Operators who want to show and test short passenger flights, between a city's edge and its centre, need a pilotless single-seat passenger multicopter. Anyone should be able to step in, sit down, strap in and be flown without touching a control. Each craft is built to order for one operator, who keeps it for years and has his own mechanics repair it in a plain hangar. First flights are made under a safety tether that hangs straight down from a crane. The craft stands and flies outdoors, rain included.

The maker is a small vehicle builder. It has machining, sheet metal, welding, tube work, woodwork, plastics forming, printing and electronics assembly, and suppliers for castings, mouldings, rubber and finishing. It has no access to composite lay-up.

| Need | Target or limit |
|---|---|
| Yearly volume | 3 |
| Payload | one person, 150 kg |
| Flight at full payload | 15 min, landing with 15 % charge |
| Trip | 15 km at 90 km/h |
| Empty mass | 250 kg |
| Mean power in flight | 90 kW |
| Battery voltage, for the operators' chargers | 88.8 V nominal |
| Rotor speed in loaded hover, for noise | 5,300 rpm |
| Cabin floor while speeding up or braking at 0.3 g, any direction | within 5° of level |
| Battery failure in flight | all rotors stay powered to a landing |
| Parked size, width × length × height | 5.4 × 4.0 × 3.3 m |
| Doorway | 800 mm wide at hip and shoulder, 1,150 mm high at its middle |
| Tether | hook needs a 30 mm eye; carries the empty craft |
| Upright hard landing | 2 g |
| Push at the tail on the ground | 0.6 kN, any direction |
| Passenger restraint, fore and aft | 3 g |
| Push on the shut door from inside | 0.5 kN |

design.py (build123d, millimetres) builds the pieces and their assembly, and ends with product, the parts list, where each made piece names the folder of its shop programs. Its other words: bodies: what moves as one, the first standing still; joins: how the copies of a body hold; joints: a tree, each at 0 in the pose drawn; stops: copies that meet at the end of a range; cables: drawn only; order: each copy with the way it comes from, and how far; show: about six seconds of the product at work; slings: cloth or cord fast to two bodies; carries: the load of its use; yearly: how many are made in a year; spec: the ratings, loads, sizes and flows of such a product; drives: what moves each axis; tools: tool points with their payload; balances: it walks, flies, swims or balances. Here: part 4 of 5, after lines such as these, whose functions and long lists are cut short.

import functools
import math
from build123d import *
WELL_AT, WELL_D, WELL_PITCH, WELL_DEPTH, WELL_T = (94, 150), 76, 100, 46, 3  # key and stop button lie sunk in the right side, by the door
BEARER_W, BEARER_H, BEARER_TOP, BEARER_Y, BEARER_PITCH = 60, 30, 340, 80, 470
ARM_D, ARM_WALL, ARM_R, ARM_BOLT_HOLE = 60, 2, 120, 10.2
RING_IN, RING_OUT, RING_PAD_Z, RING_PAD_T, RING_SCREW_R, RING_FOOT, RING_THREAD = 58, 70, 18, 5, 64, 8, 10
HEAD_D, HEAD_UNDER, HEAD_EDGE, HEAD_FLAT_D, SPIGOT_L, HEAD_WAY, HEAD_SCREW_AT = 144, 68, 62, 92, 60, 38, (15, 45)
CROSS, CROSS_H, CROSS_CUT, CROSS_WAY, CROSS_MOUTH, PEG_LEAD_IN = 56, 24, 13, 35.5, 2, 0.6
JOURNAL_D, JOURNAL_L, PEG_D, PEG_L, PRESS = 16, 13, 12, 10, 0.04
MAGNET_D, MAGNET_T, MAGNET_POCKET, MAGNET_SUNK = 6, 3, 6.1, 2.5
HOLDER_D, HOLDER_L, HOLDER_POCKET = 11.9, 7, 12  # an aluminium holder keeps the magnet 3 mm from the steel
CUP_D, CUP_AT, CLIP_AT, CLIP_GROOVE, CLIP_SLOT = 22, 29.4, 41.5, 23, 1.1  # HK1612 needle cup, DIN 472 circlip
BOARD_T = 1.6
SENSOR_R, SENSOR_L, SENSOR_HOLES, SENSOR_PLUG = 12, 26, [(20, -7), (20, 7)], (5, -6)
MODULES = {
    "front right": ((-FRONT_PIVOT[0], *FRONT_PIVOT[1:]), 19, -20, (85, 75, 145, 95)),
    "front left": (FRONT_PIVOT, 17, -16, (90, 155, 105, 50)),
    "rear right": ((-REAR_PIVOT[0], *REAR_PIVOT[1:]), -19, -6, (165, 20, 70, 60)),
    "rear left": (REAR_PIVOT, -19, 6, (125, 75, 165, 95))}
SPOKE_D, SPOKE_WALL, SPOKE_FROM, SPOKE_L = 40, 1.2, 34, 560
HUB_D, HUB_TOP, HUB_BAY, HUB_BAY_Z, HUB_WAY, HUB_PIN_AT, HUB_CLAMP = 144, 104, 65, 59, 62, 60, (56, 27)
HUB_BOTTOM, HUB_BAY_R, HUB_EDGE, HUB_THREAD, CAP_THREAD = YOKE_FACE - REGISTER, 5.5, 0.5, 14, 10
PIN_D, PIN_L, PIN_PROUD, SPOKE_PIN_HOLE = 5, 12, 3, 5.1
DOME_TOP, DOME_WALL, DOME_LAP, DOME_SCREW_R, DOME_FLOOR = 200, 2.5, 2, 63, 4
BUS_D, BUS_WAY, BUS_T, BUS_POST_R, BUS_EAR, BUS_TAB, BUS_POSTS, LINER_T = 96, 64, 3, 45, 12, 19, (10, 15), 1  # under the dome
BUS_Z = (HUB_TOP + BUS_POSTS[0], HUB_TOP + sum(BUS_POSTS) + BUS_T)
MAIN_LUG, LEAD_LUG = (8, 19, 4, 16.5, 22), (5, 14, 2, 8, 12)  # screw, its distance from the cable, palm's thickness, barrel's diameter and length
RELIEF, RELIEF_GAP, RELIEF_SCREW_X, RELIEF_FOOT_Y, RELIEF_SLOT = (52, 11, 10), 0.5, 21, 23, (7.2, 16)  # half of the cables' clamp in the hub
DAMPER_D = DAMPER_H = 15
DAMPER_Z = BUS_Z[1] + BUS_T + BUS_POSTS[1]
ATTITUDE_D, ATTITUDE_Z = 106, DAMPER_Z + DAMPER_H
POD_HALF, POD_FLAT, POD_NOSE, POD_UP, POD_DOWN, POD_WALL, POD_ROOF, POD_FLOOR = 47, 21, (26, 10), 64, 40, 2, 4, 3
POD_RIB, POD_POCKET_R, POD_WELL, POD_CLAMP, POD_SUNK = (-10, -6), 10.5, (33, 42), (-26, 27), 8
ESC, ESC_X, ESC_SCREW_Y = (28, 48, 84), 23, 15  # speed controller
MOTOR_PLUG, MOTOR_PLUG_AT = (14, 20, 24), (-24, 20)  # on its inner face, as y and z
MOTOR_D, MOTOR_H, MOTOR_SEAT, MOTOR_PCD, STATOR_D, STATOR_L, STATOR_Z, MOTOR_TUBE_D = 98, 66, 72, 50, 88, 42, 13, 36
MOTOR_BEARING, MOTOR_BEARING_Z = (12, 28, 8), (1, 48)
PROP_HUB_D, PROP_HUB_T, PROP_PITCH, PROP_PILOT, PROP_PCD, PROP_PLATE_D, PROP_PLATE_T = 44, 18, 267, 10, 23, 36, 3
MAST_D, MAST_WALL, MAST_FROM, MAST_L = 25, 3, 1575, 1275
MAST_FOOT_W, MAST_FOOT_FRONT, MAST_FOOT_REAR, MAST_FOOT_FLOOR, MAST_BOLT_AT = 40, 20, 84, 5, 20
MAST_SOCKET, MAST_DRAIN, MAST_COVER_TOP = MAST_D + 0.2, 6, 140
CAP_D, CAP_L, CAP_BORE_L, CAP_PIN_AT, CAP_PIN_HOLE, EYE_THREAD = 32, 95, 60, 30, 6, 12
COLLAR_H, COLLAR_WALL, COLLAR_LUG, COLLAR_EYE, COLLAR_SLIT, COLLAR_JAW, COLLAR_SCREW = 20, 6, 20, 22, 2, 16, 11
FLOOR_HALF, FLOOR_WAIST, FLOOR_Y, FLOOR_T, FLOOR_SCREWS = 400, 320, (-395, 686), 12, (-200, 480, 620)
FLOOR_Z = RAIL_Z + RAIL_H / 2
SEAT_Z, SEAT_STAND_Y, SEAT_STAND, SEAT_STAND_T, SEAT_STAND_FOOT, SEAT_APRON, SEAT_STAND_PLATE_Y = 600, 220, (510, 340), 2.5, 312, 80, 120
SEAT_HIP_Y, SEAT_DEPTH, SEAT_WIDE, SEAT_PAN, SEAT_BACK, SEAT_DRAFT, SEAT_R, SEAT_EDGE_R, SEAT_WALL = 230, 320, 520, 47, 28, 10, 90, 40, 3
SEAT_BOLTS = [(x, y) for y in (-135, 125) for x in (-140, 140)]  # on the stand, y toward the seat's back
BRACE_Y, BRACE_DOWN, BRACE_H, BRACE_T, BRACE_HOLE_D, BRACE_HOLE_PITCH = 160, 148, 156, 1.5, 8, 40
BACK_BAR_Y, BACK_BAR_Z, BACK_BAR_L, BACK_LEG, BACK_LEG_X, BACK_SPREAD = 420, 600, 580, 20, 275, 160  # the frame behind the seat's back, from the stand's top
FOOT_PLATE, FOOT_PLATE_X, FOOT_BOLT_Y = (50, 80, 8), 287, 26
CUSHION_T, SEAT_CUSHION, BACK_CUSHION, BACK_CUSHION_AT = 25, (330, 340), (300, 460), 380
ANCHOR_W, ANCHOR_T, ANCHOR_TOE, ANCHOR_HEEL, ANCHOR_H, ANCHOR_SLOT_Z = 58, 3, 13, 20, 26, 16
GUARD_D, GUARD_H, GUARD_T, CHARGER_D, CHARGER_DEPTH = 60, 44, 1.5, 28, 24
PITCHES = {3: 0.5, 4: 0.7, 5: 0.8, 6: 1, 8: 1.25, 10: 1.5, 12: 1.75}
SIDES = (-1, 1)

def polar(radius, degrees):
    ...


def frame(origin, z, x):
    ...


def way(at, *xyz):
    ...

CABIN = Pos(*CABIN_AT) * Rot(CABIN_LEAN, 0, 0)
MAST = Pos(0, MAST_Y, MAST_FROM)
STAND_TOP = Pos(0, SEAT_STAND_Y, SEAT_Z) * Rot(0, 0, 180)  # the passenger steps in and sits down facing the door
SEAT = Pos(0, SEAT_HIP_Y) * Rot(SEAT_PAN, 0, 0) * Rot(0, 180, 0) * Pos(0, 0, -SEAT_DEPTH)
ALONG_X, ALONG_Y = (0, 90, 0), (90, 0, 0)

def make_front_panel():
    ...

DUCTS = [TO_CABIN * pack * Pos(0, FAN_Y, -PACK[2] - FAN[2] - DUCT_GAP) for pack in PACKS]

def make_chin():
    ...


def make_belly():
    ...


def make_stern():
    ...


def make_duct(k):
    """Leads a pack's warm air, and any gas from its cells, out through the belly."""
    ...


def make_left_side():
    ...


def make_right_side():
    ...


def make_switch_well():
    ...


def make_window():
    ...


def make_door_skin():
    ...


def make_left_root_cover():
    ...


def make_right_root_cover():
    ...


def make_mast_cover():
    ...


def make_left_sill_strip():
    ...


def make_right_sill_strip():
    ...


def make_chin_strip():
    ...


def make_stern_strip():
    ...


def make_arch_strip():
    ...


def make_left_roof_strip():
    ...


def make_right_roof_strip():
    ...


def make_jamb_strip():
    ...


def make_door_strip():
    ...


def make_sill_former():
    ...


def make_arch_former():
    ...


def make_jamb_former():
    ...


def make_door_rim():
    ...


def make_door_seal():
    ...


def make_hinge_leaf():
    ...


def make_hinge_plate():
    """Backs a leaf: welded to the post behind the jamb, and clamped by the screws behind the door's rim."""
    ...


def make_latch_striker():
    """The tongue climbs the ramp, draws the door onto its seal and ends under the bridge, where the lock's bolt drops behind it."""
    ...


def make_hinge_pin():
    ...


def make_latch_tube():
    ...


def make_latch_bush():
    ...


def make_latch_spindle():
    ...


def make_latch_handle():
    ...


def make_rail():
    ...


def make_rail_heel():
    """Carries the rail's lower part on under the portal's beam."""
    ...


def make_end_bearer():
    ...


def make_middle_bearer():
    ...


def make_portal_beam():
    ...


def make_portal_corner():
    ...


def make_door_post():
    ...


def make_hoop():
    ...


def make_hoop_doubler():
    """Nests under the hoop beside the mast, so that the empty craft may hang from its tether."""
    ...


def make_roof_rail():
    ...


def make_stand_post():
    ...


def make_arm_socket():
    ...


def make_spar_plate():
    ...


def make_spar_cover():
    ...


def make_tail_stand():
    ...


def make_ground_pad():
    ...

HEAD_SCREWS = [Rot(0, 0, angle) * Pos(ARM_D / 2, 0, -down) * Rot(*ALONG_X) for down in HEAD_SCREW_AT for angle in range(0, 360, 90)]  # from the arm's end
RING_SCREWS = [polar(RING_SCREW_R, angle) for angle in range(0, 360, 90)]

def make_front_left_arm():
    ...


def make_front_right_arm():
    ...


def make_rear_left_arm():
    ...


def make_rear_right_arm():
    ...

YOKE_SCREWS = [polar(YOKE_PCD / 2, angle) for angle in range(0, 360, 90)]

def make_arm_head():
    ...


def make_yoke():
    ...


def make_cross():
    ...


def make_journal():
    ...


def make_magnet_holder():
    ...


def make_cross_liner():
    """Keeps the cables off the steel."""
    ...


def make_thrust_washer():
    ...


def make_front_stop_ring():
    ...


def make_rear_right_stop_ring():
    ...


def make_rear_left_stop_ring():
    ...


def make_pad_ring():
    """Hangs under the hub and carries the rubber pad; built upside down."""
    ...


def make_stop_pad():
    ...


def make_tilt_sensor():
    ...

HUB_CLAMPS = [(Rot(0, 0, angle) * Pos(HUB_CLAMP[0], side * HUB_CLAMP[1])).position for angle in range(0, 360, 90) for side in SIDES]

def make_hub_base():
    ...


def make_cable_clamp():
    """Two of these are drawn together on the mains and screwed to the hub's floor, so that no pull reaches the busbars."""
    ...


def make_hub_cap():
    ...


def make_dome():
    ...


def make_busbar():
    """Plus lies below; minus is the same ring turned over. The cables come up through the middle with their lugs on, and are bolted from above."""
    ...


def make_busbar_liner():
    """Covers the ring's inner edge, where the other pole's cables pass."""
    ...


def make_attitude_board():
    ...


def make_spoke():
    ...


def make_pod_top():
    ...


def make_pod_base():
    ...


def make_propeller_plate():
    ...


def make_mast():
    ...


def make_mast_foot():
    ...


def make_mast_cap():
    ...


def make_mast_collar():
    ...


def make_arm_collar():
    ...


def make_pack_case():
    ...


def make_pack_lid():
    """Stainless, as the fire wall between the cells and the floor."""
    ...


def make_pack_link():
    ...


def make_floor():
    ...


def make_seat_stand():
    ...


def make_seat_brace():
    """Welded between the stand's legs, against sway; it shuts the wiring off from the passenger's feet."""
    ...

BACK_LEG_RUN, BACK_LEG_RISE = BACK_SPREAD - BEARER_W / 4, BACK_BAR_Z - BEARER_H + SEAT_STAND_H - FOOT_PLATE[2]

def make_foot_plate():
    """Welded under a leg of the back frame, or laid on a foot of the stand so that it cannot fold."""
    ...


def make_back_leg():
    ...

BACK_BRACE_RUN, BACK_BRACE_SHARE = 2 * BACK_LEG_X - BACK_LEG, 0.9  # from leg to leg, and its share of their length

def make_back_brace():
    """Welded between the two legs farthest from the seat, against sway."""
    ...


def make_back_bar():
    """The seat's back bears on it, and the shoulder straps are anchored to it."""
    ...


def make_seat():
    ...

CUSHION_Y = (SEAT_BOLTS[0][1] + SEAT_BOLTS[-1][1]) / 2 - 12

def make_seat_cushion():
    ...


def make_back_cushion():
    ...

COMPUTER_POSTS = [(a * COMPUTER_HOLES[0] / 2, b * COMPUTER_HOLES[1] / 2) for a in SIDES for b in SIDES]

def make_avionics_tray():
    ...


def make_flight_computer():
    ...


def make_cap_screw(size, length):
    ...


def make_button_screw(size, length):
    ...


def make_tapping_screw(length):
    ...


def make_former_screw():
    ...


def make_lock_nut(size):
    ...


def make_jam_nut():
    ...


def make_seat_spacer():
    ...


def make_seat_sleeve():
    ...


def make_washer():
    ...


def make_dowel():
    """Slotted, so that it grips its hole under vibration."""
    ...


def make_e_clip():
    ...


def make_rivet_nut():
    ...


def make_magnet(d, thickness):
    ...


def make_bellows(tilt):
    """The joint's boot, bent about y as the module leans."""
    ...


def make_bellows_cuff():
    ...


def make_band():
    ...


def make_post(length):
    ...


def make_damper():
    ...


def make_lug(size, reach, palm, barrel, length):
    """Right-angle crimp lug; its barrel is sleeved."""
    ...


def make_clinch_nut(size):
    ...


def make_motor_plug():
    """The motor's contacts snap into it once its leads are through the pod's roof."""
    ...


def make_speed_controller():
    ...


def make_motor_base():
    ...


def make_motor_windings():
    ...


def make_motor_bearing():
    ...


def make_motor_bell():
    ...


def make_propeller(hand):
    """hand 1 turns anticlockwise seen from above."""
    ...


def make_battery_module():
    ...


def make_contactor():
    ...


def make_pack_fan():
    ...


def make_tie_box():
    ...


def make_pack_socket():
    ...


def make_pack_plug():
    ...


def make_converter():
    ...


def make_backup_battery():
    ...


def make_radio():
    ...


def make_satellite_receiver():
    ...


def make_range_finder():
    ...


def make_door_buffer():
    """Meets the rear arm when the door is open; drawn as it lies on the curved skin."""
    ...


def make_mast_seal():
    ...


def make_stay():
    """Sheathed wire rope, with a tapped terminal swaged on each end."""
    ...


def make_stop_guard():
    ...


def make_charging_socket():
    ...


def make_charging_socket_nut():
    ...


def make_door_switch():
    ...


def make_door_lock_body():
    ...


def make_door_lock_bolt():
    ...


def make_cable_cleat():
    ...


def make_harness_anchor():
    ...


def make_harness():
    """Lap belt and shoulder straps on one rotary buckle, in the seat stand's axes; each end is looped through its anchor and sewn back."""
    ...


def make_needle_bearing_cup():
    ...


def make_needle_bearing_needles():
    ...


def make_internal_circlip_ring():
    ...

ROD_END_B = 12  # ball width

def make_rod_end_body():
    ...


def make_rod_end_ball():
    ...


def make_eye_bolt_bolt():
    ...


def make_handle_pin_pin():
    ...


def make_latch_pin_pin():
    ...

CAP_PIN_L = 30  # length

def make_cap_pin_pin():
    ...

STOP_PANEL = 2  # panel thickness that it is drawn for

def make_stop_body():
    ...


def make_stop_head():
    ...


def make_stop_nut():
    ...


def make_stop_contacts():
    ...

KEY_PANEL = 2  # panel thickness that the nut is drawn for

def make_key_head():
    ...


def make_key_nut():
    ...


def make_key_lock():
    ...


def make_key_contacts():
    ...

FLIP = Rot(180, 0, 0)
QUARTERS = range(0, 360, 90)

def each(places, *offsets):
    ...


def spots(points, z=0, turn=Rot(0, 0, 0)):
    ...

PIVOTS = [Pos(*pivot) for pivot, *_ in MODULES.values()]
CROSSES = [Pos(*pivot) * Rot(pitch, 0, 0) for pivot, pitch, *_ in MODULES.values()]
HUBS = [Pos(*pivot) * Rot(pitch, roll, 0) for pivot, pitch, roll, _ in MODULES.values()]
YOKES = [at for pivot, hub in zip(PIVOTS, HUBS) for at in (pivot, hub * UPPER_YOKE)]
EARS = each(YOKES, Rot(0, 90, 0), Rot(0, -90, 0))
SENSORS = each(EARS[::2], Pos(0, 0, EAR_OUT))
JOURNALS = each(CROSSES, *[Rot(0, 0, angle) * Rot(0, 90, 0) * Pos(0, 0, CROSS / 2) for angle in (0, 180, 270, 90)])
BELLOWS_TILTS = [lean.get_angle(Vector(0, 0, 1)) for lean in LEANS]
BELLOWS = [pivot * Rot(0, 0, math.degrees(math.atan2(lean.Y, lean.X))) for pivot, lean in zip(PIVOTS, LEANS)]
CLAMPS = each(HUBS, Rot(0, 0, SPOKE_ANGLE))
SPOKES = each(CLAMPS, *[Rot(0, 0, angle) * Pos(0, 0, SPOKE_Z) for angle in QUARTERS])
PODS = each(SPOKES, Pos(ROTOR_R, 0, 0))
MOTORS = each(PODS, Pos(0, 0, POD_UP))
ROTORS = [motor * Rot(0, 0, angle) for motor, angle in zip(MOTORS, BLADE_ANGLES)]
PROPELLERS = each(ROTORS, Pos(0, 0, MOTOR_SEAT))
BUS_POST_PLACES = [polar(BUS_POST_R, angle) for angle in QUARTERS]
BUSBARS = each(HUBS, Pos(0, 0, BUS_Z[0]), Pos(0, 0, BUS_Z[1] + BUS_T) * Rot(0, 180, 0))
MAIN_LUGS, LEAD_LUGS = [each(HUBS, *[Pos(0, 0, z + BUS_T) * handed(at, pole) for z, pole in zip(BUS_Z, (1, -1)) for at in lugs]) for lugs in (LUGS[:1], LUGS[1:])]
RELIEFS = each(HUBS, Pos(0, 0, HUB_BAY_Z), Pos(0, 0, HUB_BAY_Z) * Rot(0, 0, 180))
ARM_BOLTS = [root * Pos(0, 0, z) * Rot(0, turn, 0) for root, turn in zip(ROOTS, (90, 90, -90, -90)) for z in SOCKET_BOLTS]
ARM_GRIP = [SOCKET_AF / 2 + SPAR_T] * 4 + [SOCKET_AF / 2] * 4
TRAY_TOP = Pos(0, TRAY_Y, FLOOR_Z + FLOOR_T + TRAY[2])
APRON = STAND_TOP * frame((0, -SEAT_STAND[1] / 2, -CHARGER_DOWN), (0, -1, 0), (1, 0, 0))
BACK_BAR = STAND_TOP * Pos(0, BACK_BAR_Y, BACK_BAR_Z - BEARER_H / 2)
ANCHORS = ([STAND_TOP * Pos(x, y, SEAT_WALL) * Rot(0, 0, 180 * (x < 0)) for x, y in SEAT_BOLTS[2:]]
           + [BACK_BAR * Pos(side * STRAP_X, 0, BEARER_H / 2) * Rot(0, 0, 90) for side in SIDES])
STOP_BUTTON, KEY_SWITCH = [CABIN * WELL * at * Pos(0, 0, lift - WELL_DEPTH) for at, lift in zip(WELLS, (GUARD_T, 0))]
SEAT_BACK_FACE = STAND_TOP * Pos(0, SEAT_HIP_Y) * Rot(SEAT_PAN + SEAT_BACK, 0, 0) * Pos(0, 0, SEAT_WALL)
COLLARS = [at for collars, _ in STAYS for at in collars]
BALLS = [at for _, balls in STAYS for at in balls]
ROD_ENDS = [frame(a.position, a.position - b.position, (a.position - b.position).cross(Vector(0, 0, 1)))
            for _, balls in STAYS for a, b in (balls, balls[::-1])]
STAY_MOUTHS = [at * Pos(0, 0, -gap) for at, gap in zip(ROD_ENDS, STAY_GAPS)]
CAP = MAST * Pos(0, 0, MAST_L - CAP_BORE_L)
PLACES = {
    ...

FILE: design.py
    "Back brace": [frame((0, BACK_BAR.position.Y - BACK_SPREAD + BACK_LEG_RUN / 2, FLOOR_Z + FLOOR_T + FOOT_PLATE[2] + BACK_LEG_RISE / 2),
                         (0, -BACK_LEG_RISE, BACK_LEG_RUN), (BACK_BRACE_RUN, BACK_BRACE_SHARE * BACK_LEG_RUN, BACK_BRACE_SHARE * BACK_LEG_RISE))],
    "Back bar": [BACK_BAR],
    "Seat brace": [STAND_TOP * frame((0, end * BRACE_Y, -BRACE_DOWN), (0, end, 0), (1, 0, 0)) for end in SIDES],
    "Seat": [STAND_TOP * SEAT],
    "Seat sleeve": each([STAND_TOP], *spots(SEAT_BOLTS)),
    "Seat washer": each([STAND_TOP], *spots(SEAT_BOLTS[:2], SEAT_WALL)),
    "Harness anchor": ANCHORS,
    "Seat nut": each([STAND_TOP], *spots(SEAT_BOLTS, -SEAT_STAND_T, FLIP)),
    "Seat cushion": [STAND_TOP * Pos(0, CUSHION_Y, SEAT_WALL)],
    "Back cushion": [SEAT_BACK_FACE * Pos(0, BACK_CUSHION_AT)],
    "Harness": [STAND_TOP],
    "Strap bolt": each(ANCHORS[2:], Pos(0, 0, ANCHOR_T)),
    "Strap nut": each(ANCHORS[2:], Pos(0, 0, -BEARER_H) * FLIP),
    "Stop guard": [STOP_BUTTON * Pos(0, 0, -GUARD_T)],
    "Charging socket": [APRON],
    "Charging socket nut": [APRON * Pos(0, 0, -SEAT_STAND_T) * FLIP],
    # arms and joints
    "Arm bolt": [at * Pos(0, 0, grip) for at, grip in zip(ARM_BOLTS, ARM_GRIP)],
    "Arm nut": [at * FLIP * Pos(0, 0, grip) for at, grip in zip(ARM_BOLTS, ARM_GRIP)],
    "Arm head": PIVOTS,
    "Head screw": each(PIVOTS, *[Pos(0, 0, -HEAD_UNDER) * at for at in HEAD_SCREWS]),
    "Yoke": YOKES,
    "Yoke screw": each(PIVOTS, *spots(YOKE_SCREWS, -HEAD_UNDER, FLIP)),
    "Front stop ring": PIVOTS[:2],
    "Rear right stop ring": PIVOTS[2:3],
    "Rear left stop ring": PIVOTS[3:],
    "Pad ring": each(HUBS, FLIP),
    "Ring screw": each(YOKES, *spots(RING_SCREWS, RING_FOOT - HUB_BOTTOM)),
    "Stop pad": each(HUBS, Pos(0, 0, RING_PAD_Z)),
    "Cross": CROSSES,
    "Cross liner": CROSSES,
    "Journal": JOURNALS,
    "Thrust washer": each(JOURNALS, Pos(0, 0, 0.05)),
    "Magnet holder": each(JOURNALS[::2], Pos(0, 0, JOURNAL_L - HOLDER_L)),
    "Sensor magnet": each(JOURNALS[::2], Pos(0, 0, JOURNAL_L - MAGNET_SUNK)),
    "Needle cup": each(EARS, Pos(0, 0, CUP_AT)),
    "Needles": each(JOURNALS, Pos(0, 0, CUP_AT - CROSS / 2)),
    "Circlip": each(EARS, Pos(0, 0, CLIP_AT + 0.05)),
    "Tilt sensor": SENSORS,
    "Sensor screw": each(SENSORS, *spots(SENSOR_HOLES, BOARD_T)),
    "Bellows cuff": [at for pivot, hub in zip(PIVOTS, HUBS) for at in (pivot * Pos(0, 0, -HUB_BOTTOM) * FLIP, hub * Pos(0, 0, HUB_BOTTOM))],
    "Bellows band": [at for pivot, hub in zip(PIVOTS, HUBS) for at in (pivot * Pos(0, 0, -HUB_BOTTOM - 5.5) * Rot(0, 0, -90), hub * Pos(0, 0, HUB_BOTTOM + 5.5))],
    # modules
    "Hub base": CLAMPS,
    "Hub screw": each(HUBS, *spots(YOKE_SCREWS, HUB_BAY_Z)),
    "Cable clamp": RELIEFS,
    "Cable clamp screw": each(RELIEFS, Pos(RELIEF_SCREW_X, RELIEF[1], RELIEF[2] / 2) * Rot(-90, 0, 0)),
    "Clamp foot screw": each(RELIEFS, Pos(0, RELIEF_FOOT_Y, RELIEF[2])),
    "Hub cap": CLAMPS,
    "Hub clamp screw": each(CLAMPS, *spots(HUB_CLAMPS, HUB_TOP)),
    "Spoke": each(SPOKES, Pos(SPOKE_FROM, 0) * Rot(0, 90, 0)),
    "Hub dowel": each(SPOKES, Pos(HUB_PIN_AT, 0, PIN_PROUD - PIN_L - SPOKE_D / 2)),
    "Lower post": each(HUBS, *spots(BUS_POST_PLACES, HUB_TOP)),
    "Upper post": each(HUBS, *spots(BUS_POST_PLACES, BUS_Z[0] + BUS_T), *spots(BUS_POST_PLACES, BUS_Z[1] + BUS_T)),
    "Busbar": BUSBARS,
    "Busbar liner": each(HUBS, Pos(0, 0, BUS_Z[0]), Pos(0, 0, BUS_Z[1]) * Rot(0, 0, 180)),
    "Main lug": MAIN_LUGS,
    "Main lug nut": each(MAIN_LUGS, Pos(MAIN_LUG[1], 0, -BUS_T)),
    "Main lug screw": each(MAIN_LUGS, Pos(MAIN_LUG[1], 0, MAIN_LUG[2])),
    "Lead lug": LEAD_LUGS,
    "Lead lug nut": each(LEAD_LUGS, Pos(LEAD_LUG[1], 0, -BUS_T)),
    "Lead lug screw": each(LEAD_LUGS, Pos(LEAD_LUG[1], 0, LEAD_LUG[2])),
    "Damper": each(HUBS, *spots(BUS_POST_PLACES, DAMPER_Z)) + each([TRAY_TOP], *spots(COMPUTER_POSTS)),
    "Attitude board": each(HUBS, Pos(0, 0, ATTITUDE_Z + BOARD_T) * Rot(0, 180, 0)),
    "Board screw": each(HUBS, *spots(BUS_POST_PLACES, ATTITUDE_Z + BOARD_T)) + each([TRAY_TOP], *spots(COMPUTER_POSTS, DAMPER_H + BOARD_T)),
    "Dome": HUBS,
    "Dome screw": each(HUBS, *spots([polar(DOME_SCREW_R, angle) for angle in QUARTERS], HUB_TOP + DOME_FLOOR)),
    "Pod top": PODS,
    "Pod base": PODS,
    "Pod dowel": each(PODS, Pos(POD_CLAMP[0], 0, PIN_PROUD - PIN_L - SPOKE_D / 2)),
    "Pod screw": each(PODS, *[Pos(POD_CLAMP[0], side * POD_CLAMP[1], POD_SUNK - POD_DOWN) * FLIP for side in SIDES]),
    "Speed controller": each(PODS, Pos(ESC_X, 0, POD_FLOOR - POD_DOWN)),
    "Motor plug": each(PODS, Pos(ESC_X - (ESC[0] + MOTOR_PLUG[0]) / 2, *MOTOR_PLUG_AT)),
    "Controller screw": each(PODS, *[Pos(ESC_X, side * ESC_SCREW_Y, -POD_DOWN) * FLIP for side in SIDES]),
    "Motor base": MOTORS,
    "Motor windings": MOTORS,
    "Motor bearing": each(MOTORS, *[Pos(0, 0, z) for z in MOTOR_BEARING_Z]),
    "Motor bell": ROTORS,
    "Motor screw": each(MOTORS, *spots([polar(MOTOR_PCD / 2, angle) for angle in QUARTERS], -POD_ROOF, FLIP)),
    "Propeller CCW": PROPELLERS[::2],
    "Propeller CW": PROPELLERS[1::2],
    "Propeller plate": each(PROPELLERS, Pos(0, 0, PROP_HUB_T)),
    "Propeller screw": each(PROPELLERS, *spots([polar(PROP_PCD / 2, 45 + angle) for angle in QUARTERS], PROP_HUB_T + PROP_PLATE_T)),
    # mast and stays
    "Mast foot": [MAST],
    "Mast": [MAST],
    "Mast seal": [MAST * Pos(0, 0, MAST_COVER_TOP)],
    "Mast bolt": [MAST * Pos(MAST_FOOT_W / 2, 0, MAST_BOLT_AT) * Rot(0, 90, 0)],
    "Mast nut": [MAST * Pos(-MAST_FOOT_W / 2, 0, MAST_BOLT_AT) * Rot(0, -90, 0)],
    "Mast cap": [CAP],
    "Cap pin": [MAST * Pos(CAP_PIN_L / 2, 0, MAST_L - CAP_PIN_AT) * Rot(*ALONG_X)],
    "Tether eye": [CAP * Pos(0, 0, CAP_L) * Rot(0, 0, 60)],
    "Mast collar": COLLARS[::2],
    "Arm collar": COLLARS[1::2],
    "Collar screw": [at * Pos(-d / 2 - COLLAR_SCREW, -COLLAR_LUG / 2, COLLAR_H / 2) * Rot(90, 0, 0) for at, d in zip(COLLARS, (MAST_D, ARM_D) * 2)],
    "Stay": each(STAY_MOUTHS[::2], FLIP),
    "Rod end": ROD_ENDS,
    "Rod end ball": each(BALLS, Rot(*ALONG_Y)),
    "Rod end bolt": each(BALLS, Pos(0, 0, ROD_END_B / 2)),
    "Jam nut": STAY_MOUTHS}
PLACES["Seat bolt"] = each(PLACES["Seat washer"], Pos(0, 0, 1.6)) + each(ANCHORS[:2], Pos(0, 0, ANCHOR_T))
for name in ("Front panel", "Chin", "Belly", "Stern", "Left side", "Right side", "Window", "Door skin", "Left root cover", "Right root cover", "Mast cover",
             "Left sill strip", "Right sill strip", "Chin strip", "Stern strip", "Arch strip", "Left roof strip", "Right roof strip", "Jamb strip", "Door strip"):
    PLACES[name] = [CABIN]
for name, at in zip(MODULES, DUCTS):
    PLACES[f"{name.capitalize()} duct"] = [CABIN * at]
for name in ("Front right arm", "Front left arm", "Rear right arm", "Rear left arm"):
    PLACES[name] = [Pos(0, 0, 0)]
for name in ("Stop button body", "Stop button head", "Stop button contacts"):
    PLACES[name] = [STOP_BUTTON]
for name in ("Key switch head", "Key switch lock", "Key switch contacts"):
    PLACES[name] = [KEY_SWITCH]
PLACES["Stop button nut"] = [STOP_BUTTON * Pos(0, 0, STOP_PANEL - WELL_T - GUARD_T)]
PLACES["Key switch nut"] = [KEY_SWITCH * Pos(0, 0, KEY_PANEL - WELL_T)]
PLACES["Front right bellows"], PLACES["Front left bellows"], PLACES["Rear bellows"] = BELLOWS[:1], BELLOWS[1:2], BELLOWS[2:]


if __name__ == "__main__":
    rail = make_rail()
    rail_heel = make_rail_heel()
    end_bearer = make_end_bearer()
    middle_bearer = make_middle_bearer()
    portal_beam = make_portal_beam()
    portal_corner = make_portal_corner()
    door_post = make_door_post()
    hoop = make_hoop()
    hoop_doubler = make_hoop_doubler()
    roof_rail = make_roof_rail()
    spar_plate = make_spar_plate()
    arm_socket = make_arm_socket()
    stand_post = make_stand_post()
    rivet_nut = make_rivet_nut()
    tail_stand = make_tail_stand()
    ground_pad = make_ground_pad()
    stand_bolt = make_cap_screw(8, 65)
    stand_nut = make_lock_nut(8)
    cable_cleat = make_cable_cleat()
    cleat_screw = make_tapping_screw(13)
    sill_former = make_sill_former()
    arch_former = make_arch_former()
    jamb_former = make_jamb_former()
    left_sill_strip = make_left_sill_strip()
    right_sill_strip = make_right_sill_strip()
    chin_strip = make_chin_strip()
    stern_strip = make_stern_strip()
    arch_strip = make_arch_strip()
    left_roof_strip = make_left_roof_strip()
    right_roof_strip = make_right_roof_strip()
    jamb_strip = make_jamb_strip()
    door_strip = make_door_strip()
    switch_well = make_switch_well()
    front_right_duct = make_duct(0)
    front_left_duct = make_duct(1)
    rear_right_duct = make_duct(2)
    rear_left_duct = make_duct(3)
    former_screw = make_former_screw()
    door_rim = make_door_rim()
    door_seal = make_door_seal()
    hinge_leaf = make_hinge_leaf()
    hinge_plate = make_hinge_plate()
    hinge_screw = make_button_screw(5, 20)
    door_buffer = make_door_buffer()
    latch_striker = make_latch_striker()
    striker_screw = make_tapping_screw(13)
    hinge_pin = make_hinge_pin()
    hinge_clip = make_e_clip()
    latch_tube = make_latch_tube()
    latch_bush = make_latch_bush()
    latch_spindle = make_latch_spindle()
    latch_handle = make_latch_handle()
    handle_pin = make_handle_pin_pin()
    door_switch = make_door_switch()
    door_lock_body = make_door_lock_body()
    door_lock_bolt = make_door_lock_bolt()
    latch_stop_pin = make_latch_pin_pin()
    pack_case = make_pack_case()
    pack_lid = make_pack_lid()
    pack_screw = make_button_screw(6, 16)
    battery_module = make_battery_module()
    battery_screw = make_button_screw(6, 12)
    contactor = make_contactor()
    contactor_screw = make_button_screw(5, 10)
    pack_socket = make_pack_socket()
    pack_plug = make_pack_plug()
    socket_screw = make_button_screw(5, 10)
    pack_link = make_pack_link()
    link_screw = make_cap_screw(8, 12)
    pack_fan = make_pack_fan()
    fan_screw = make_cap_screw(4, 45)
    tie_box = make_tie_box()
    tie_box_screw = make_tapping_screw(13)
    floor = make_floor()
    floor_screw = make_tapping_screw(22)
    avionics_tray = make_avionics_tray()
    tray_screw = make_tapping_screw(13)
    flight_computer = make_flight_computer()
    damper_nut = make_lock_nut(4)
    converter = make_converter()
    backup_battery = make_backup_battery()
    unit_screw = make_button_screw(4, 8)
    spar_cover = make_spar_cover()
    cover_screw = make_tapping_screw(13)
    satellite_receiver = make_satellite_receiver()
    receiver_screw = make_cap_screw(4, 35)
    radio = make_radio()
    radio_screw = make_button_screw(4, 8)
    range_finder = make_range_finder()
    seat_spacer = make_seat_spacer()
    seat_stand = make_seat_stand()
    seat_stand_screw = make_cap_screw(6, 35)
    seat_brace = make_seat_brace()
    foot_plate = make_foot_plate()
    back_leg = make_back_leg()
    back_brace = make_back_brace()
    back_bar = make_back_bar()
    seat_sleeve = make_seat_sleeve()
    seat = make_seat()
    seat_washer = make_washer()
    seat_nut = make_lock_nut(8)
    seat_cushion = make_seat_cushion()
    back_cushion = make_back_cushion()
    harness = make_harness()
    harness_anchor = make_harness_anchor()
    strap_bolt = make_cap_screw(8, 45)
    strap_nut = make_lock_nut(8)
    stop_guard = make_stop_guard()
    charging_socket = make_charging_socket()
    charging_socket_nut = make_charging_socket_nut()
    arm_bolt = make_cap_screw(10, 90)
    arm_nut = make_lock_nut(10)
    arm_head = make_arm_head()
    head_screw = make_button_screw(6, 10)
    yoke = make_yoke()
    yoke_screw = make_cap_screw(6, 25)
    stop_pad = make_stop_pad()
    front_stop_ring = make_front_stop_ring()
    rear_right_stop_ring = make_rear_right_stop_ring()
    rear_left_stop_ring = make_rear_left_stop_ring()
    pad_ring = make_pad_ring()
    ring_screw = make_cap_screw(4, 16)
    cross = make_cross()
    cross_liner = make_cross_liner()
    journal = make_journal()
    thrust_washer = make_thrust_washer()
    magnet_holder = make_magnet_holder()
    sensor_magnet = make_magnet(MAGNET_D, MAGNET_T)
    needle_cup = make_needle_bearing_cup()
    needles = make_needle_bearing_needles()
    circlip = make_internal_circlip_ring()
    tilt_sensor = make_tilt_sensor()
    sensor_screw = make_button_screw(3, 6)
    bellows_cuff = make_bellows_cuff()
    bellows_band = make_band()
    hub_base = make_hub_base()
    hub_screw = make_cap_screw(6, 16)
    cable_clamp = make_cable_clamp()
    cable_clamp_screw = make_tapping_screw(22)
    clamp_foot_screw = make_cap_screw(4, 16)
    hub_cap = make_hub_cap()
    hub_clamp_screw = make_cap_screw(5, 35)
    spoke = make_spoke()
    hub_dowel = make_dowel()
    lower_post = make_post(BUS_POSTS[0])
    upper_post = make_post(BUS_POSTS[1])
    busbar = make_busbar()
    busbar_liner = make_busbar_liner()
    main_lug = make_lug(*MAIN_LUG)
    main_lug_nut = make_clinch_nut(8)
    main_lug_screw = make_button_screw(8, 12)
    lead_lug = make_lug(*LEAD_LUG)
    lead_lug_nut = make_clinch_nut(5)
    lead_lug_screw = make_button_screw(5, 8)
    damper = make_damper()
    attitude_board = make_attitude_board()
    board_screw = make_cap_screw(4, 6)
    dome = make_dome()
    dome_screw = make_cap_screw(4, 12)
    pod_top = make_pod_top()
    pod_base = make_pod_base()
    pod_dowel = make_dowel()
    pod_screw = make_cap_screw(6, 45)
    speed_controller = make_speed_controller()
    motor_plug = make_motor_plug()
    controller_screw = make_button_screw(4, 10)
    motor_base = make_motor_base()
    motor_windings = make_motor_windings()
    motor_bearing = make_motor_bearing()
    motor_bell = make_motor_bell()
    motor_screw = make_cap_screw(5, 12)
    propeller_ccw = make_propeller(1)
    propeller_cw = make_propeller(-1)
    propeller_plate = make_propeller_plate()
    propeller_screw = make_cap_screw(4, 30)
    mast_foot = make_mast_foot()
    mast = make_mast()
    mast_seal = make_mast_seal()
    mast_bolt = make_cap_screw(6, 50)
    mast_nut = make_lock_nut(6)
    mast_cap = make_mast_cap()
    cap_pin = make_cap_pin_pin()
    tether_eye = make_eye_bolt_bolt()
    mast_collar = make_mast_collar()
    arm_collar = make_arm_collar()
    collar_screw = make_cap_screw(5, 20)
    stay = make_stay()
    rod_end = make_rod_end_body()
    rod_end_ball = make_rod_end_ball()
    rod_end_bolt = make_cap_screw(8, 30)
    jam_nut = make_jam_nut()
    seat_bolt = make_button_screw(8, 25)
    front_panel = make_front_panel()
    chin = make_chin()
    belly = make_belly()
    stern = make_stern()
    left_side = make_left_side()
    right_side = make_right_side()
    window = make_window()
    door_skin = make_door_skin()
    left_root_cover = make_left_root_cover()
    right_root_cover = make_right_root_cover()
    mast_cover = make_mast_cover()
    front_right_arm = make_front_right_arm()
    front_left_arm = make_front_left_arm()
    rear_right_arm = make_rear_right_arm()
    rear_left_arm = make_rear_left_arm()
    stop_button_body = make_stop_body()
    stop_button_head = make_stop_head()
    stop_button_contacts = make_stop_contacts()
    key_switch_head = make_key_head()
    key_switch_lock = make_key_lock()
    key_switch_contacts = make_key_contacts()
    stop_button_nut = make_stop_nut()
    key_switch_nut = make_key_nut()
    front_right_bellows = make_bellows(BELLOWS_TILTS[0])
    front_left_bellows = make_bellows(BELLOWS_TILTS[1])
    rear_bellows = make_bellows(BELLOWS_TILTS[2])
    assembly = Compound(children=[
        *[at * rail for at in PLACES["Rail"]],  # Rail
        *[at * rail_heel for at in PLACES["Rail heel"]],  # Rail heel
        *[at * end_bearer for at in PLACES["End bearer"]],  # End bearer
        *[at * middle_bearer for at in PLACES["Middle bearer"]],  # Middle bearer
        *[at * portal_beam for at in PLACES["Portal beam"]],  # Portal beam
        *[at * portal_corner for at in PLACES["Portal corner"]],  # Portal corner
        *[at * door_post for at in PLACES["Door post"]],  # Door post
        *[at * hoop for at in PLACES["Hoop"]],  # Hoop
        *[at * hoop_doubler for at in PLACES["Hoop doubler"]],  # Hoop doubler
        *[at * roof_rail for at in PLACES["Roof rail"]],  # Roof rail
        *[at * spar_plate for at in PLACES["Spar plate"]],  # Spar plate
        *[at * arm_socket for at in PLACES["Arm socket"]],  # Arm socket
        *[at * stand_post for at in PLACES["Stand post"]],  # Stand post
        *[at * rivet_nut for at in PLACES["Rivet nut"]],  # Rivet nut
        *[at * tail_stand for at in PLACES["Tail stand"]],  # Tail stand
        *[at * ground_pad for at in PLACES["Ground pad"]],  # Ground pad
        *[at * stand_bolt for at in PLACES["Stand bolt"]],  # Stand bolt
        *[at * stand_nut for at in PLACES["Stand nut"]],  # Stand nut
        *[at * cable_cleat for at in PLACES["Cable cleat"]],  # Cable cleat
        *[at * cleat_screw for at in PLACES["Cleat screw"]],  # Cleat screw
        *[at * sill_former for at in PLACES["Sill former"]],  # Sill former
        *[at * arch_former for at in PLACES["Arch former"]],  # Arch former
        *[at * jamb_former for at in PLACES["Jamb former"]],  # Jamb former
        *[at * left_sill_strip for at in PLACES["Left sill strip"]],  # Left sill strip
        *[at * right_sill_strip for at in PLACES["Right sill strip"]],  # Right sill strip
        *[at * chin_strip for at in PLACES["Chin strip"]],  # Chin strip
        *[at * stern_strip for at in PLACES["Stern strip"]],  # Stern strip
        *[at * arch_strip for at in PLACES["Arch strip"]],  # Arch strip
        *[at * left_roof_strip for at in PLACES["Left roof strip"]],  # Left roof strip
        *[at * right_roof_strip for at in PLACES["Right roof strip"]],  # Right roof strip
        *[at * jamb_strip for at in PLACES["Jamb strip"]],  # Jamb strip
        *[at * door_strip for at in PLACES["Door strip"]],  # Door strip
        *[at * switch_well for at in PLACES["Switch well"]],  # Switch well
        *[at * front_right_duct for at in PLACES["Front right duct"]],  # Front right duct
        *[at * front_left_duct for at in PLACES["Front left duct"]],  # Front left duct
        *[at * rear_right_duct for at in PLACES["Rear right duct"]],  # Rear right duct
        *[at * rear_left_duct for at in PLACES["Rear left duct"]],  # Rear left duct
        *[at * former_screw for at in PLACES["Former screw"]],  # Former screw
        *[at * door_rim for at in PLACES["Door rim"]],  # Door rim
        *[at * door_seal for at in PLACES["Door seal"]],  # Door seal
        *[at * hinge_leaf for at in PLACES["Hinge leaf"]],  # Hinge leaf
        *[at * hinge_plate for at in PLACES["Hinge plate"]],  # Hinge plate
        *[at * hinge_screw for at in PLACES["Hinge screw"]],  # Hinge screw
        *[at * door_buffer for at in PLACES["Door buffer"]],  # Door buffer
        *[at * latch_striker for at in PLACES["Latch striker"]],  # Latch striker
        *[at * striker_screw for at in PLACES["Striker screw"]],  # Striker screw
        *[at * hinge_pin for at in PLACES["Hinge pin"]],  # Hinge pin
        *[at * hinge_clip for at in PLACES["Hinge clip"]],  # Hinge clip
        *[at * latch_tube for at in PLACES["Latch tube"]],  # Latch tube
        *[at * latch_bush for at in PLACES["Latch bush"]],  # Latch bush
        *[at * latch_spindle for at in PLACES["Latch spindle"]],  # Latch spindle
        *[at * latch_handle for at in PLACES["Latch handle"]],  # Latch handle
        *[at * handle_pin for at in PLACES["Handle pin"]],  # Handle pin
        *[at * door_switch for at in PLACES["Door switch"]],  # Door switch
        *[at * door_lock_body for at in PLACES["Door lock body"]],  # Door lock body
        *[at * door_lock_bolt for at in PLACES["Door lock bolt"]],  # Door lock bolt
        *[at * latch_stop_pin for at in PLACES["Latch stop pin"]],  # Latch stop pin
        *[at * pack_case for at in PLACES["Pack case"]],  # Pack case
        *[at * pack_lid for at in PLACES["Pack lid"]],  # Pack lid
        *[at * pack_screw for at in PLACES["Pack screw"]],  # Pack screw
        *[at * battery_module for at in PLACES["Battery module"]],  # Battery module
        *[at * battery_screw for at in PLACES["Battery screw"]],  # Battery screw
        *[at * contactor for at in PLACES["Contactor"]],  # Contactor
        *[at * contactor_screw for at in PLACES["Contactor screw"]],  # Contactor screw
        *[at * pack_socket for at in PLACES["Pack socket"]],  # Pack socket
        *[at * pack_plug for at in PLACES["Pack plug"]],  # Pack plug
        *[at * socket_screw for at in PLACES["Socket screw"]],  # Socket screw
        *[at * pack_link for at in PLACES["Pack link"]],  # Pack link
        *[at * link_screw for at in PLACES["Link screw"]],  # Link screw
        *[at * pack_fan for at in PLACES["Pack fan"]],  # Pack fan
        *[at * fan_screw for at in PLACES["Fan screw"]],  # Fan screw
        *[at * tie_box for at in PLACES["Tie box"]],  # Tie box
        *[at * tie_box_screw for at in PLACES["Tie box screw"]],  # Tie box screw
        *[at * floor for at in PLACES["Floor"]],  # Floor
        *[at * floor_screw for at in PLACES["Floor screw"]],  # Floor screw
        *[at * avionics_tray for at in PLACES["Avionics tray"]],  # Avionics tray
        *[at * tray_screw for at in PLACES["Tray screw"]],  # Tray screw
        *[at * flight_computer for at in PLACES["Flight computer"]],  # Flight computer
        *[at * damper_nut for at in PLACES["Damper nut"]],  # Damper nut
        *[at * converter for at in PLACES["Converter"]],  # Converter
        *[at * backup_battery for at in PLACES["Backup battery"]],  # Backup battery
        *[at * unit_screw for at in PLACES["Unit screw"]],  # Unit screw
        *[at * spar_cover for at in PLACES["Spar cover"]],  # Spar cover
        *[at * cover_screw for at in PLACES["Cover screw"]],  # Cover screw
        *[at * satellite_receiver for at in PLACES["Satellite receiver"]],  # Satellite receiver
        *[at * receiver_screw for at in PLACES["Receiver screw"]],  # Receiver screw
        *[at * radio for at in PLACES["Radio"]],  # Radio
        *[at * radio_screw for at in PLACES["Radio screw"]],  # Radio screw
        *[at * range_finder for at in PLACES["Range finder"]],  # Range finder
        *[at * seat_spacer for at in PLACES["Seat spacer"]],  # Seat spacer
        *[at * seat_stand for at in PLACES["Seat stand"]],  # Seat stand
        *[at * seat_stand_screw for at in PLACES["Seat stand screw"]],  # Seat stand screw
        *[at * seat_brace for at in PLACES["Seat brace"]],  # Seat brace
        *[at * foot_plate for at in PLACES["Foot plate"]],  # Foot plate
        *[at * back_leg for at in PLACES["Back leg"]],  # Back leg
        *[at * back_brace for at in PLACES["Back brace"]],  # Back brace
        *[at * back_bar for at in PLACES["Back bar"]],  # Back bar
        *[at * seat_sleeve for at in PLACES["Seat sleeve"]],  # Seat sleeve
        *[at * seat for at in PLACES["Seat"]],  # Seat
        *[at * seat_washer for at in PLACES["Seat washer"]],  # Seat washer
        *[at * seat_nut for at in PLACES["Seat nut"]],  # Seat nut
        *[at * seat_cushion for at in PLACES["Seat cushion"]],  # Seat cushion
        *[at * back_cushion for at in PLACES["Back cushion"]],  # Back cushion
        *[at * harness for at in PLACES["Harness"]],  # Harness
        *[at * harness_anchor for at in PLACES["Harness anchor"]],  # Harness anchor
        *[at * strap_bolt for at in PLACES["Strap bolt"]],  # Strap bolt
        *[at * strap_nut for at in PLACES["Strap nut"]],  # Strap nut

        *[at * stop_guard for at in PLACES["Stop guard"]],  # Stop guard
        *[at * charging_socket for at in PLACES["Charging socket"]],  # Charging socket
        *[at * charging_socket_nut for at in PLACES["Charging socket nut"]],  # Charging socket nut
        *[at * arm_bolt for at in PLACES["Arm bolt"]],  # Arm bolt
        *[at * arm_nut for at in PLACES["Arm nut"]],  # Arm nut
        *[at * arm_head for at in PLACES["Arm head"]],  # Arm head
        *[at * head_screw for at in PLACES["Head screw"]],  # Head screw
        *[at * yoke for at in PLACES["Yoke"]],  # Yoke
        *[at * yoke_screw for at in PLACES["Yoke screw"]],  # Yoke screw
        *[at * stop_pad for at in PLACES["Stop pad"]],  # Stop pad
        *[at * front_stop_ring for at in PLACES["Front stop ring"]],  # Front stop ring
        *[at * rear_right_stop_ring for at in PLACES["Rear right stop ring"]],  # Rear right stop ring
        *[at * rear_left_stop_ring for at in PLACES["Rear left stop ring"]],  # Rear left stop ring
        *[at * pad_ring for at in PLACES["Pad ring"]],  # Pad ring
        *[at * ring_screw for at in PLACES["Ring screw"]],  # Ring screw
        *[at * cross for at in PLACES["Cross"]],  # Cross
        *[at * cross_liner for at in PLACES["Cross liner"]],  # Cross liner
        *[at * journal for at in PLACES["Journal"]],  # Journal
        *[at * thrust_washer for at in PLACES["Thrust washer"]],  # Thrust washer
        *[at * magnet_holder for at in PLACES["Magnet holder"]],  # Magnet holder
        *[at * sensor_magnet for at in PLACES["Sensor magnet"]],  # Sensor magnet
        *[at * needle_cup for at in PLACES["Needle cup"]],  # Needle cup
        *[at * needles for at in PLACES["Needles"]],  # Needles
        *[at * circlip for at in PLACES["Circlip"]],  # Circlip
        *[at * tilt_sensor for at in PLACES["Tilt sensor"]],  # Tilt sensor
        *[at * sensor_screw for at in PLACES["Sensor screw"]],  # Sensor screw
        *[at * bellows_cuff for at in PLACES["Bellows cuff"]],  # Bellows cuff
        *[at * bellows_band for at in PLACES["Bellows band"]],  # Bellows band
        *[at * hub_base for at in PLACES["Hub base"]],  # Hub base
        *[at * hub_screw for at in PLACES["Hub screw"]],  # Hub screw
        *[at * cable_clamp for at in PLACES["Cable clamp"]],  # Cable clamp
        *[at * cable_clamp_screw for at in PLACES["Cable clamp screw"]],  # Cable clamp screw
        *[at * clamp_foot_screw for at in PLACES["Clamp foot screw"]],  # Clamp foot screw
        *[at * hub_cap for at in PLACES["Hub cap"]],  # Hub cap
        *[at * hub_clamp_screw for at in PLACES["Hub clamp screw"]],  # Hub clamp screw
        *[at * spoke for at in PLACES["Spoke"]],  # Spoke
        *[at * hub_dowel for at in PLACES["Hub dowel"]],  # Hub dowel
        *[at * lower_post for at in PLACES["Lower post"]],  # Lower post
        *[at * upper_post for at in PLACES["Upper post"]],  # Upper post
        *[at * busbar for at in PLACES["Busbar"]],  # Busbar
        *[at * busbar_liner for at in PLACES["Busbar liner"]],  # Busbar liner
        *[at * main_lug for at in PLACES["Main lug"]],  # Main lug
        *[at * main_lug_nut for at in PLACES["Main lug nut"]],  # Main lug nut
        *[at * main_lug_screw for at in PLACES["Main lug screw"]],  # Main lug screw
        *[at * lead_lug for at in PLACES["Lead lug"]],  # Lead lug
        *[at * lead_lug_nut for at in PLACES["Lead lug nut"]],  # Lead lug nut
        *[at * lead_lug_screw for at in PLACES["Lead lug screw"]],  # Lead lug screw
        *[at * damper for at in PLACES["Damper"]],  # Damper
        *[at * attitude_board for at in PLACES["Attitude board"]],  # Attitude board
        *[at * board_screw for at in PLACES["Board screw"]],  # Board screw
        *[at * dome for at in PLACES["Dome"]],  # Dome
        *[at * dome_screw for at in PLACES["Dome screw"]],  # Dome screw
        *[at * pod_top for at in PLACES["Pod top"]],  # Pod top
        *[at * pod_base for at in PLACES["Pod base"]],  # Pod base
        *[at * pod_dowel for at in PLACES["Pod dowel"]],  # Pod dowel
        *[at * pod_screw for at in PLACES["Pod screw"]],  # Pod screw
        *[at * speed_controller for at in PLACES["Speed controller"]],  # Speed controller
        *[at * motor_plug for at in PLACES["Motor plug"]],  # Motor plug
        *[at * controller_screw for at in PLACES["Controller screw"]],  # Controller screw
        *[at * motor_base for at in PLACES["Motor base"]],  # Motor base
        *[at * motor_windings for at in PLACES["Motor windings"]],  # Motor windings
        *[at * motor_bearing for at in PLACES["Motor bearing"]],  # Motor bearing
        *[at * motor_bell for at in PLACES["Motor bell"]],  # Motor bell
        *[at * motor_screw for at in PLACES["Motor screw"]],  # Motor screw
        *[at * propeller_ccw for at in PLACES["Propeller CCW"]],  # Propeller CCW
        *[at * propeller_cw for at in PLACES["Propeller CW"]],  # Propeller CW
        *[at * propeller_plate for at in PLACES["Propeller plate"]],  # Propeller plate
        *[at * propeller_screw for at in PLACES["Propeller screw"]],  # Propeller screw
        *[at * mast_foot for at in PLACES["Mast foot"]],  # Mast foot
        *[at * mast for at in PLACES["Mast"]],  # Mast
        *[at * mast_seal for at in PLACES["Mast seal"]],  # Mast seal
        *[at * mast_bolt for at in PLACES["Mast bolt"]],  # Mast bolt
        *[at * mast_nut for at in PLACES["Mast nut"]],  # Mast nut
        *[at * mast_cap for at in PLACES["Mast cap"]],  # Mast cap
        *[at * cap_pin for at in PLACES["Cap pin"]],  # Cap pin
        *[at * tether_eye for at in PLACES["Tether eye"]],  # Tether eye
        *[at * mast_collar for at in PLACES["Mast collar"]],  # Mast collar
        *[at * arm_collar for at in PLACES["Arm collar"]],  # Arm collar
        *[at * collar_screw for at in PLACES["Collar screw"]],  # Collar screw
        *[at * stay for at in PLACES["Stay"]],  # Stay
        *[at * rod_end for at in PLACES["Rod end"]],  # Rod end
        *[at * rod_end_ball for at in PLACES["Rod end ball"]],  # Rod end ball
        *[at * rod_end_bolt for at in PLACES["Rod end bolt"]],  # Rod end bolt
        *[at * jam_nut for at in PLACES["Jam nut"]],  # Jam nut
        *[at * seat_bolt for at in PLACES["Seat bolt"]],  # Seat bolt
        *[at * front_panel for at in PLACES["Front panel"]],  # Front panel
        *[at * chin for at in PLACES["Chin"]],  # Chin
        *[at * belly for at in PLACES["Belly"]],  # Belly
        *[at * stern for at in PLACES["Stern"]],  # Stern
        *[at * left_side for at in PLACES["Left side"]],  # Left side
        *[at * right_side for at in PLACES["Right side"]],  # Right side
        *[at * window for at in PLACES["Window"]],  # Window
        *[at * door_skin for at in PLACES["Door skin"]],  # Door skin
        *[at * left_root_cover for at in PLACES["Left root cover"]],  # Left root cover
        *[at * right_root_cover for at in PLACES["Right root cover"]],  # Right root cover
        *[at * mast_cover for at in PLACES["Mast cover"]],  # Mast cover
        *[at * front_right_arm for at in PLACES["Front right arm"]],  # Front right arm
        *[at * front_left_arm for at in PLACES["Front left arm"]],  # Front left arm
        *[at * rear_right_arm for at in PLACES["Rear right arm"]],  # Rear right arm
        *[at * rear_left_arm for at in PLACES["Rear left arm"]],  # Rear left arm
        *[at * stop_button_body for at in PLACES["Stop button body"]],  # Stop button body
        *[at * stop_button_head for at in PLACES["Stop button head"]],  # Stop button head
        *[at * stop_button_contacts for at in PLACES["Stop button contacts"]],  # Stop button contacts
        *[at * key_switch_head for at in PLACES["Key switch head"]],  # Key switch head
        *[at * key_switch_lock for at in PLACES["Key switch lock"]],  # Key switch lock
        *[at * key_switch_contacts for at in PLACES["Key switch contacts"]],  # Key switch contacts
        *[at * stop_button_nut for at in PLACES["Stop button nut"]],  # Stop button nut
        *[at * key_switch_nut for at in PLACES["Key switch nut"]],  # Key switch nut
        *[at * front_right_bellows for at in PLACES["Front right bellows"]],  # Front right bellows
        *[at * front_left_bellows for at in PLACES["Front left bellows"]],  # Front left bellows
        *[at * rear_bellows for at in PLACES["Rear bellows"]],  # Rear bellows
    ])


# ---------------------------------------------------------------- product

def copies(names, k=0, of=1):
    """The k-th of so many equal shares of the copies of each piece named."""
    shares = [(name, len(PLACES[name]) // of) for name in names.split(", ")]
    return [f"{name}-{k * count + i + 1}" for name, count in shares for i in range(count)]


def xyz(vector):
    return [round(v, 5) for v in vector]


def fit(names, travel, direction=(0, 0, 1)):
    """Steps that bring these copies in, each along a direction of its own axes."""
    steps = {}
    for name in copies(names) if isinstance(names, str) else names:
        piece, number = name.rsplit("-", 1)
        steps.setdefault(tuple(xyz(way(PLACES[piece][int(number) - 1], *direction))), []).append(name)
    return [{"put": group, "from": list(toward), "travel": travel} for toward, group in steps.items()]


def put(names, toward, travel):
    return {"put": copies(names) if isinstance(names, str) and names[0] != "@" else [names] if isinstance(names, str) else names, "from": xyz(toward), "travel": travel}


def group(name, first, *steps):
    return {"group": name, "steps": [{"put": first}, *steps]}


def pairs(first, second, kind):
    """Joins that deal the first pieces' copies out evenly over the second's."""
    a, b = copies(first), copies(second)
    return [[name, b[i * len(b) // len(a)], kind] for i, name in enumerate(a)]


def every(first, second, kind):
    return [[a, b, kind] for a in copies(first) for b in copies(second)]


def made(material, finish, *names):
    return {name: {"folder": name.lower().replace(" ", "_"), "material": material, "finish": finish} for name in names}


def standard(code, *names, finish="blackened steel"):
    return {name: {"bought": code, "finish": finish} for name in names}


def locked(code, *names):
    return standard(f"{code} with thread lock", *names)


def unit(description, material, finish, grams, *threads):
    return {"bought": description, "material": material, "finish": finish, "grams": grams, **({"threads": list(threads)} if threads else {})}


def thread(size, at, z0, z1, male=False, pitch=None):
    return {"male": male, "d": size, "pitch": pitch or PITCHES.get(size, 1.5), "from": [*at, z0], "to": [*at, z1]}


MOTOR = "brushless outrunner motor 8842, 90 KV, 120 V 200 A, 11 N m, with Hall sensors and thermistor"
NEEDLE_BEARING = "drawn cup needle bearing HK1612, 16 x 22 x 12"
ROD_END = "rod end M8, male, right-hand, bore 8, 10 kN"
PACK_CONNECTOR = "keyed, latching battery connector, 2 poles 150 V 500 A (800 A for 60 s) for two cables each, 2 poles 20 A and 8 signal pins"
CONTROLLER = "three-phase speed controller 120 V 200 A, potted, with input fuse, bus capacitors and motor plug, CAN and PWM"
DOOR_LOCK = "solenoid lock bolt M12 x 1, stroke 12, 12 V 4 W continuous, spring return"
CHARGER = "panel charging socket 28 mm, 8 touch-proof poles, 250 V 20 A"
STOP = "emergency stop button 22 mm, 40 mm head, twist release, 2 NC"
KEY = "panel key switch 22 mm, 2 positions, maintained, 2 NO"
BOOT = "convoluted joint bellows 144 x 195, neoprene-coated fabric with rubber cuffs"
HARNESS = "four-point webbing safety harness with rotary buckle and four sewn-in anchor brackets, bolt hole 9, 15 kN"
BRIGHT = "zinc steel"

PIECES = {
    **made("aluminium 6061-T6", "aluminium", "Rail", "Rail heel", "End bearer", "Middle bearer", "Portal beam", "Portal corner", "Door post", "Hoop",
           "Hoop doubler", "Roof rail", "Hinge plate", "Arm socket", "Stand post", "Mast foot", "Latch tube",
           "Foot plate", "Back leg", "Back brace", "Back bar", "Magnet holder"),
    **made("aluminium 5052-H32", "aluminium", "Spar plate", "Spar cover", "Pack case", "Seat stand", "Seat brace", "Avionics tray"),
    **made("aluminium 5052-H32", "black paint", "Tail stand"),
    **made("aluminium 6061-T6", "black anodised", "Arm head", "Hub base", "Hub cap", "Pod top", "Pod base", "Propeller plate",
           "Mast collar", "Arm collar", "Latch handle"),
    **made("aluminium 6061-T6", "light grey paint", "Mast", "Mast cap"),
    **made("aluminium 7075-T6", "black anodised", "Yoke", "Spoke", "Hinge leaf"),
    **made("alloy steel 42CrMo4", "black paint", "Front right arm", "Front left arm", "Rear right arm", "Rear left arm"),
    **made("alloy steel 42CrMo4", "blackened steel", "Cross"),
    **made("bearing steel 100Cr6", "bright steel", "Journal"),
    **made("stainless steel 303", "stainless steel", "Hinge pin", "Latch spindle"),
    **made("stainless steel 304", "stainless steel", "Pack lid"),
    **made("phosphor bronze", "bronze", "Thrust washer"),
    **made("copper", "tin", "Busbar", "Pack link"),
    **made("ABS", "white paint", "Front panel"),
    **made("ABS", "#17191c paint", "Chin", "Belly", "Stern", "Left side", "Right side", "Door skin"),
    **made("ABS", "black plastic", "Sill former", "Arch former", "Jamb former", "Door rim", "Seat",
           "Left sill strip", "Right sill strip", "Chin strip", "Stern strip", "Arch strip", "Left roof strip", "Right roof strip", "Jamb strip", "Door strip"),
    **made("PC", "#2c333b plastic", "Window"),
    **made("PA12", "black plastic", "Dome", "Left root cover", "Right root cover", "Mast cover", "Busbar liner", "Latch striker",
           "Front right duct", "Front left duct", "Rear right duct", "Rear left duct", "Switch well",
           "Front stop ring", "Rear right stop ring", "Rear left stop ring", "Pad ring", "Cross liner", "Cable clamp"),
    **made("acetal (POM)", "black plastic", "Latch bush"),
    **made("rubber EPDM", "black rubber", "Stop pad", "Ground pad"),
    **made("foam", "dark grey foam", "Door seal", "Seat cushion", "Back cushion"),
    **made("plywood", "birch", "Floor"),
    **made("FR4", "green", "Flight computer", "Attitude board", "Tilt sensor"),
    **locked("ISO4762 M4x6", "Board screw"), **locked("ISO4762 M4x12", "Dome screw"), **locked("ISO4762 M4x30", "Propeller screw"),
    **locked("ISO4762 M5x12", "Motor screw"), **locked("ISO4762 M5x20", "Collar screw"), **locked("ISO4762 M5x35", "Hub clamp screw"),
    **locked("ISO4762 M6x16", "Hub screw"), **locked("ISO4762 M6x25", "Yoke screw"), **locked("ISO4762 M6x35", "Seat stand screw"),
    **locked("ISO4762 M4x16", "Ring screw", "Clamp foot screw"), **locked("ISO4762 M4x45", "Fan screw"), **locked("ISO4762 M8x12", "Link screw"),
    **locked("ISO7380 M8x12", "Main lug screw"), **locked("ISO7380 M5x8", "Lead lug screw"),
    **locked("ISO4762 M6x45", "Pod screw"), **locked("ISO4762 M8x30", "Rod end bolt"),
    **standard("ISO4762 M6x50", "Mast bolt"), **standard("ISO4762 M8x65", "Stand bolt"), **standard("ISO4762 M8x45", "Strap bolt"),
    **standard("ISO4762 M10x90", "Arm bolt", finish=BRIGHT),  # in shear: their lock nuts are drawn only snug
    **locked("ISO7380 M3x6", "Sensor screw"), **locked("ISO7380 M4x10", "Controller screw"), **locked("ISO7380 M6x10", "Head screw"),
    **locked("ISO7380 M5x10", "Contactor screw", "Socket screw"), **locked("ISO7380 M6x12", "Battery screw"), **locked("ISO7380 M6x16", "Pack screw"),
    **standard("ISO7380 M4x8 with nylon patch", "Unit screw", "Radio screw"), **standard("ISO7380 M5x20 with nylon patch", "Hinge screw"),  # dry, next to ABS
    **standard("ISO4762 M4x35 A4 with nylon patch", "Receiver screw", finish="stainless steel"), **standard("ISO7380 M8x25", "Seat bolt"),
    **standard("TAPPING 4.2x13", "Cleat screw", "Tray screw", "Cover screw", "Striker screw", "Tie box screw", finish=BRIGHT),
    **standard("TAPPING 4.2x22", "Floor screw", "Cable clamp screw", finish=BRIGHT),
    **standard("ISO10511 M4", "Damper nut", finish=BRIGHT), **standard("ISO7040 M6", "Mast nut", finish=BRIGHT),
    **standard("ISO7040 M8", "Stand nut", "Seat nut", "Strap nut", finish=BRIGHT), **standard("ISO7040 M10", "Arm nut", finish=BRIGHT),
    **standard("ISO4035 M8", "Jam nut"), **standard("ISO7089 M8", "Seat washer", finish=BRIGHT), **standard("DIN6799 6", "Hinge clip"),
    **standard("MAGNET 6x3 diametrically magnetised, for angle sensors", "Sensor magnet", finish="nickel"),
    "Former screw": unit("tapping screw with collar DIN 968 4.2 x 13", BRIGHT, BRIGHT, 2, {**thread(4.2, (0, 0), 0, -13, True), "pitch": -1.4}),  # cuts its own thread
    "Rivet nut": unit("rivet nut M6 for a 9 mm hole, head 13, drawn as set", BRIGHT, BRIGHT, 4.3, thread(6, (0, 0), -5, -11.5)),
    "Seat spacer": unit("plain spacer 6.4 x 13 x 10.5", "aluminium", "aluminium", 2.8),
    "Seat sleeve": unit("plain spacer 8.4 x 12 x 3", BRIGHT, BRIGHT, 1.4),
    "Latch stop pin": unit("slotted spring pin ISO 8752 4 x 16, heavy duty, 11.24 kN", "spring steel", "oiled spring steel", 0.9),
    "Handle pin": unit("slotted spring pin ISO 8752 4 x 24, heavy duty, 11.24 kN", "spring steel", "oiled spring steel", 1.4),
    **{name: unit("slotted spring pin ISO 8752 5 x 12, heavy duty, 17.54 kN", "spring steel", "oiled spring steel", 1.1) for name in ("Hub dowel", "Pod dowel")},
    "Cap pin": unit("slotted spring pin ISO 8752 6 x 30, heavy duty, 26.04 kN", "spring steel", "oiled spring steel", 3.9),
    "Circlip": {**unit("bore circlip DIN 472 22 x 1, groove 23 x 1.1", "spring steel", "blackened spring steel", 1), "flexible": True},
    "Needle cup": unit(NEEDLE_BEARING, "case-hardened sheet steel", "bright steel", 6.6),
    "Needles": unit(NEEDLE_BEARING, "bearing steel 100Cr6 needles in a steel cage", "bright steel", 5.4),
    **{name: unit(BOOT, "fabric", "black rubber", 170) for name in ("Front right bellows", "Front left bellows", "Rear bellows")},
    "Bellows cuff": unit(BOOT, "rubber CR", "black rubber", 12),
    "Bellows band": {**unit("worm drive hose clip 140-160, 8 wide, stainless", "stainless steel 304", "stainless steel", 32), "flexible": True},
    **{name: unit(f"insulating standoff M4 x {length}, male-female, nylon", "PA6", "white plastic", 1.2, thread(4, (0, 0), 0, -8, True), thread(4, (0, 0), length, 3))
       for name, length in zip(("Lower post", "Upper post"), BUS_POSTS)},
    "Damper": unit("anti-vibration mount 15 x 15 M4, stud 10 mm and tapped hole", "rubber on steel plates", "black rubber", 7.6,
                   thread(4, (0, 0), 0, -10, True), thread(4, (0, 0), DAMPER_H, DAMPER_H - 5)),
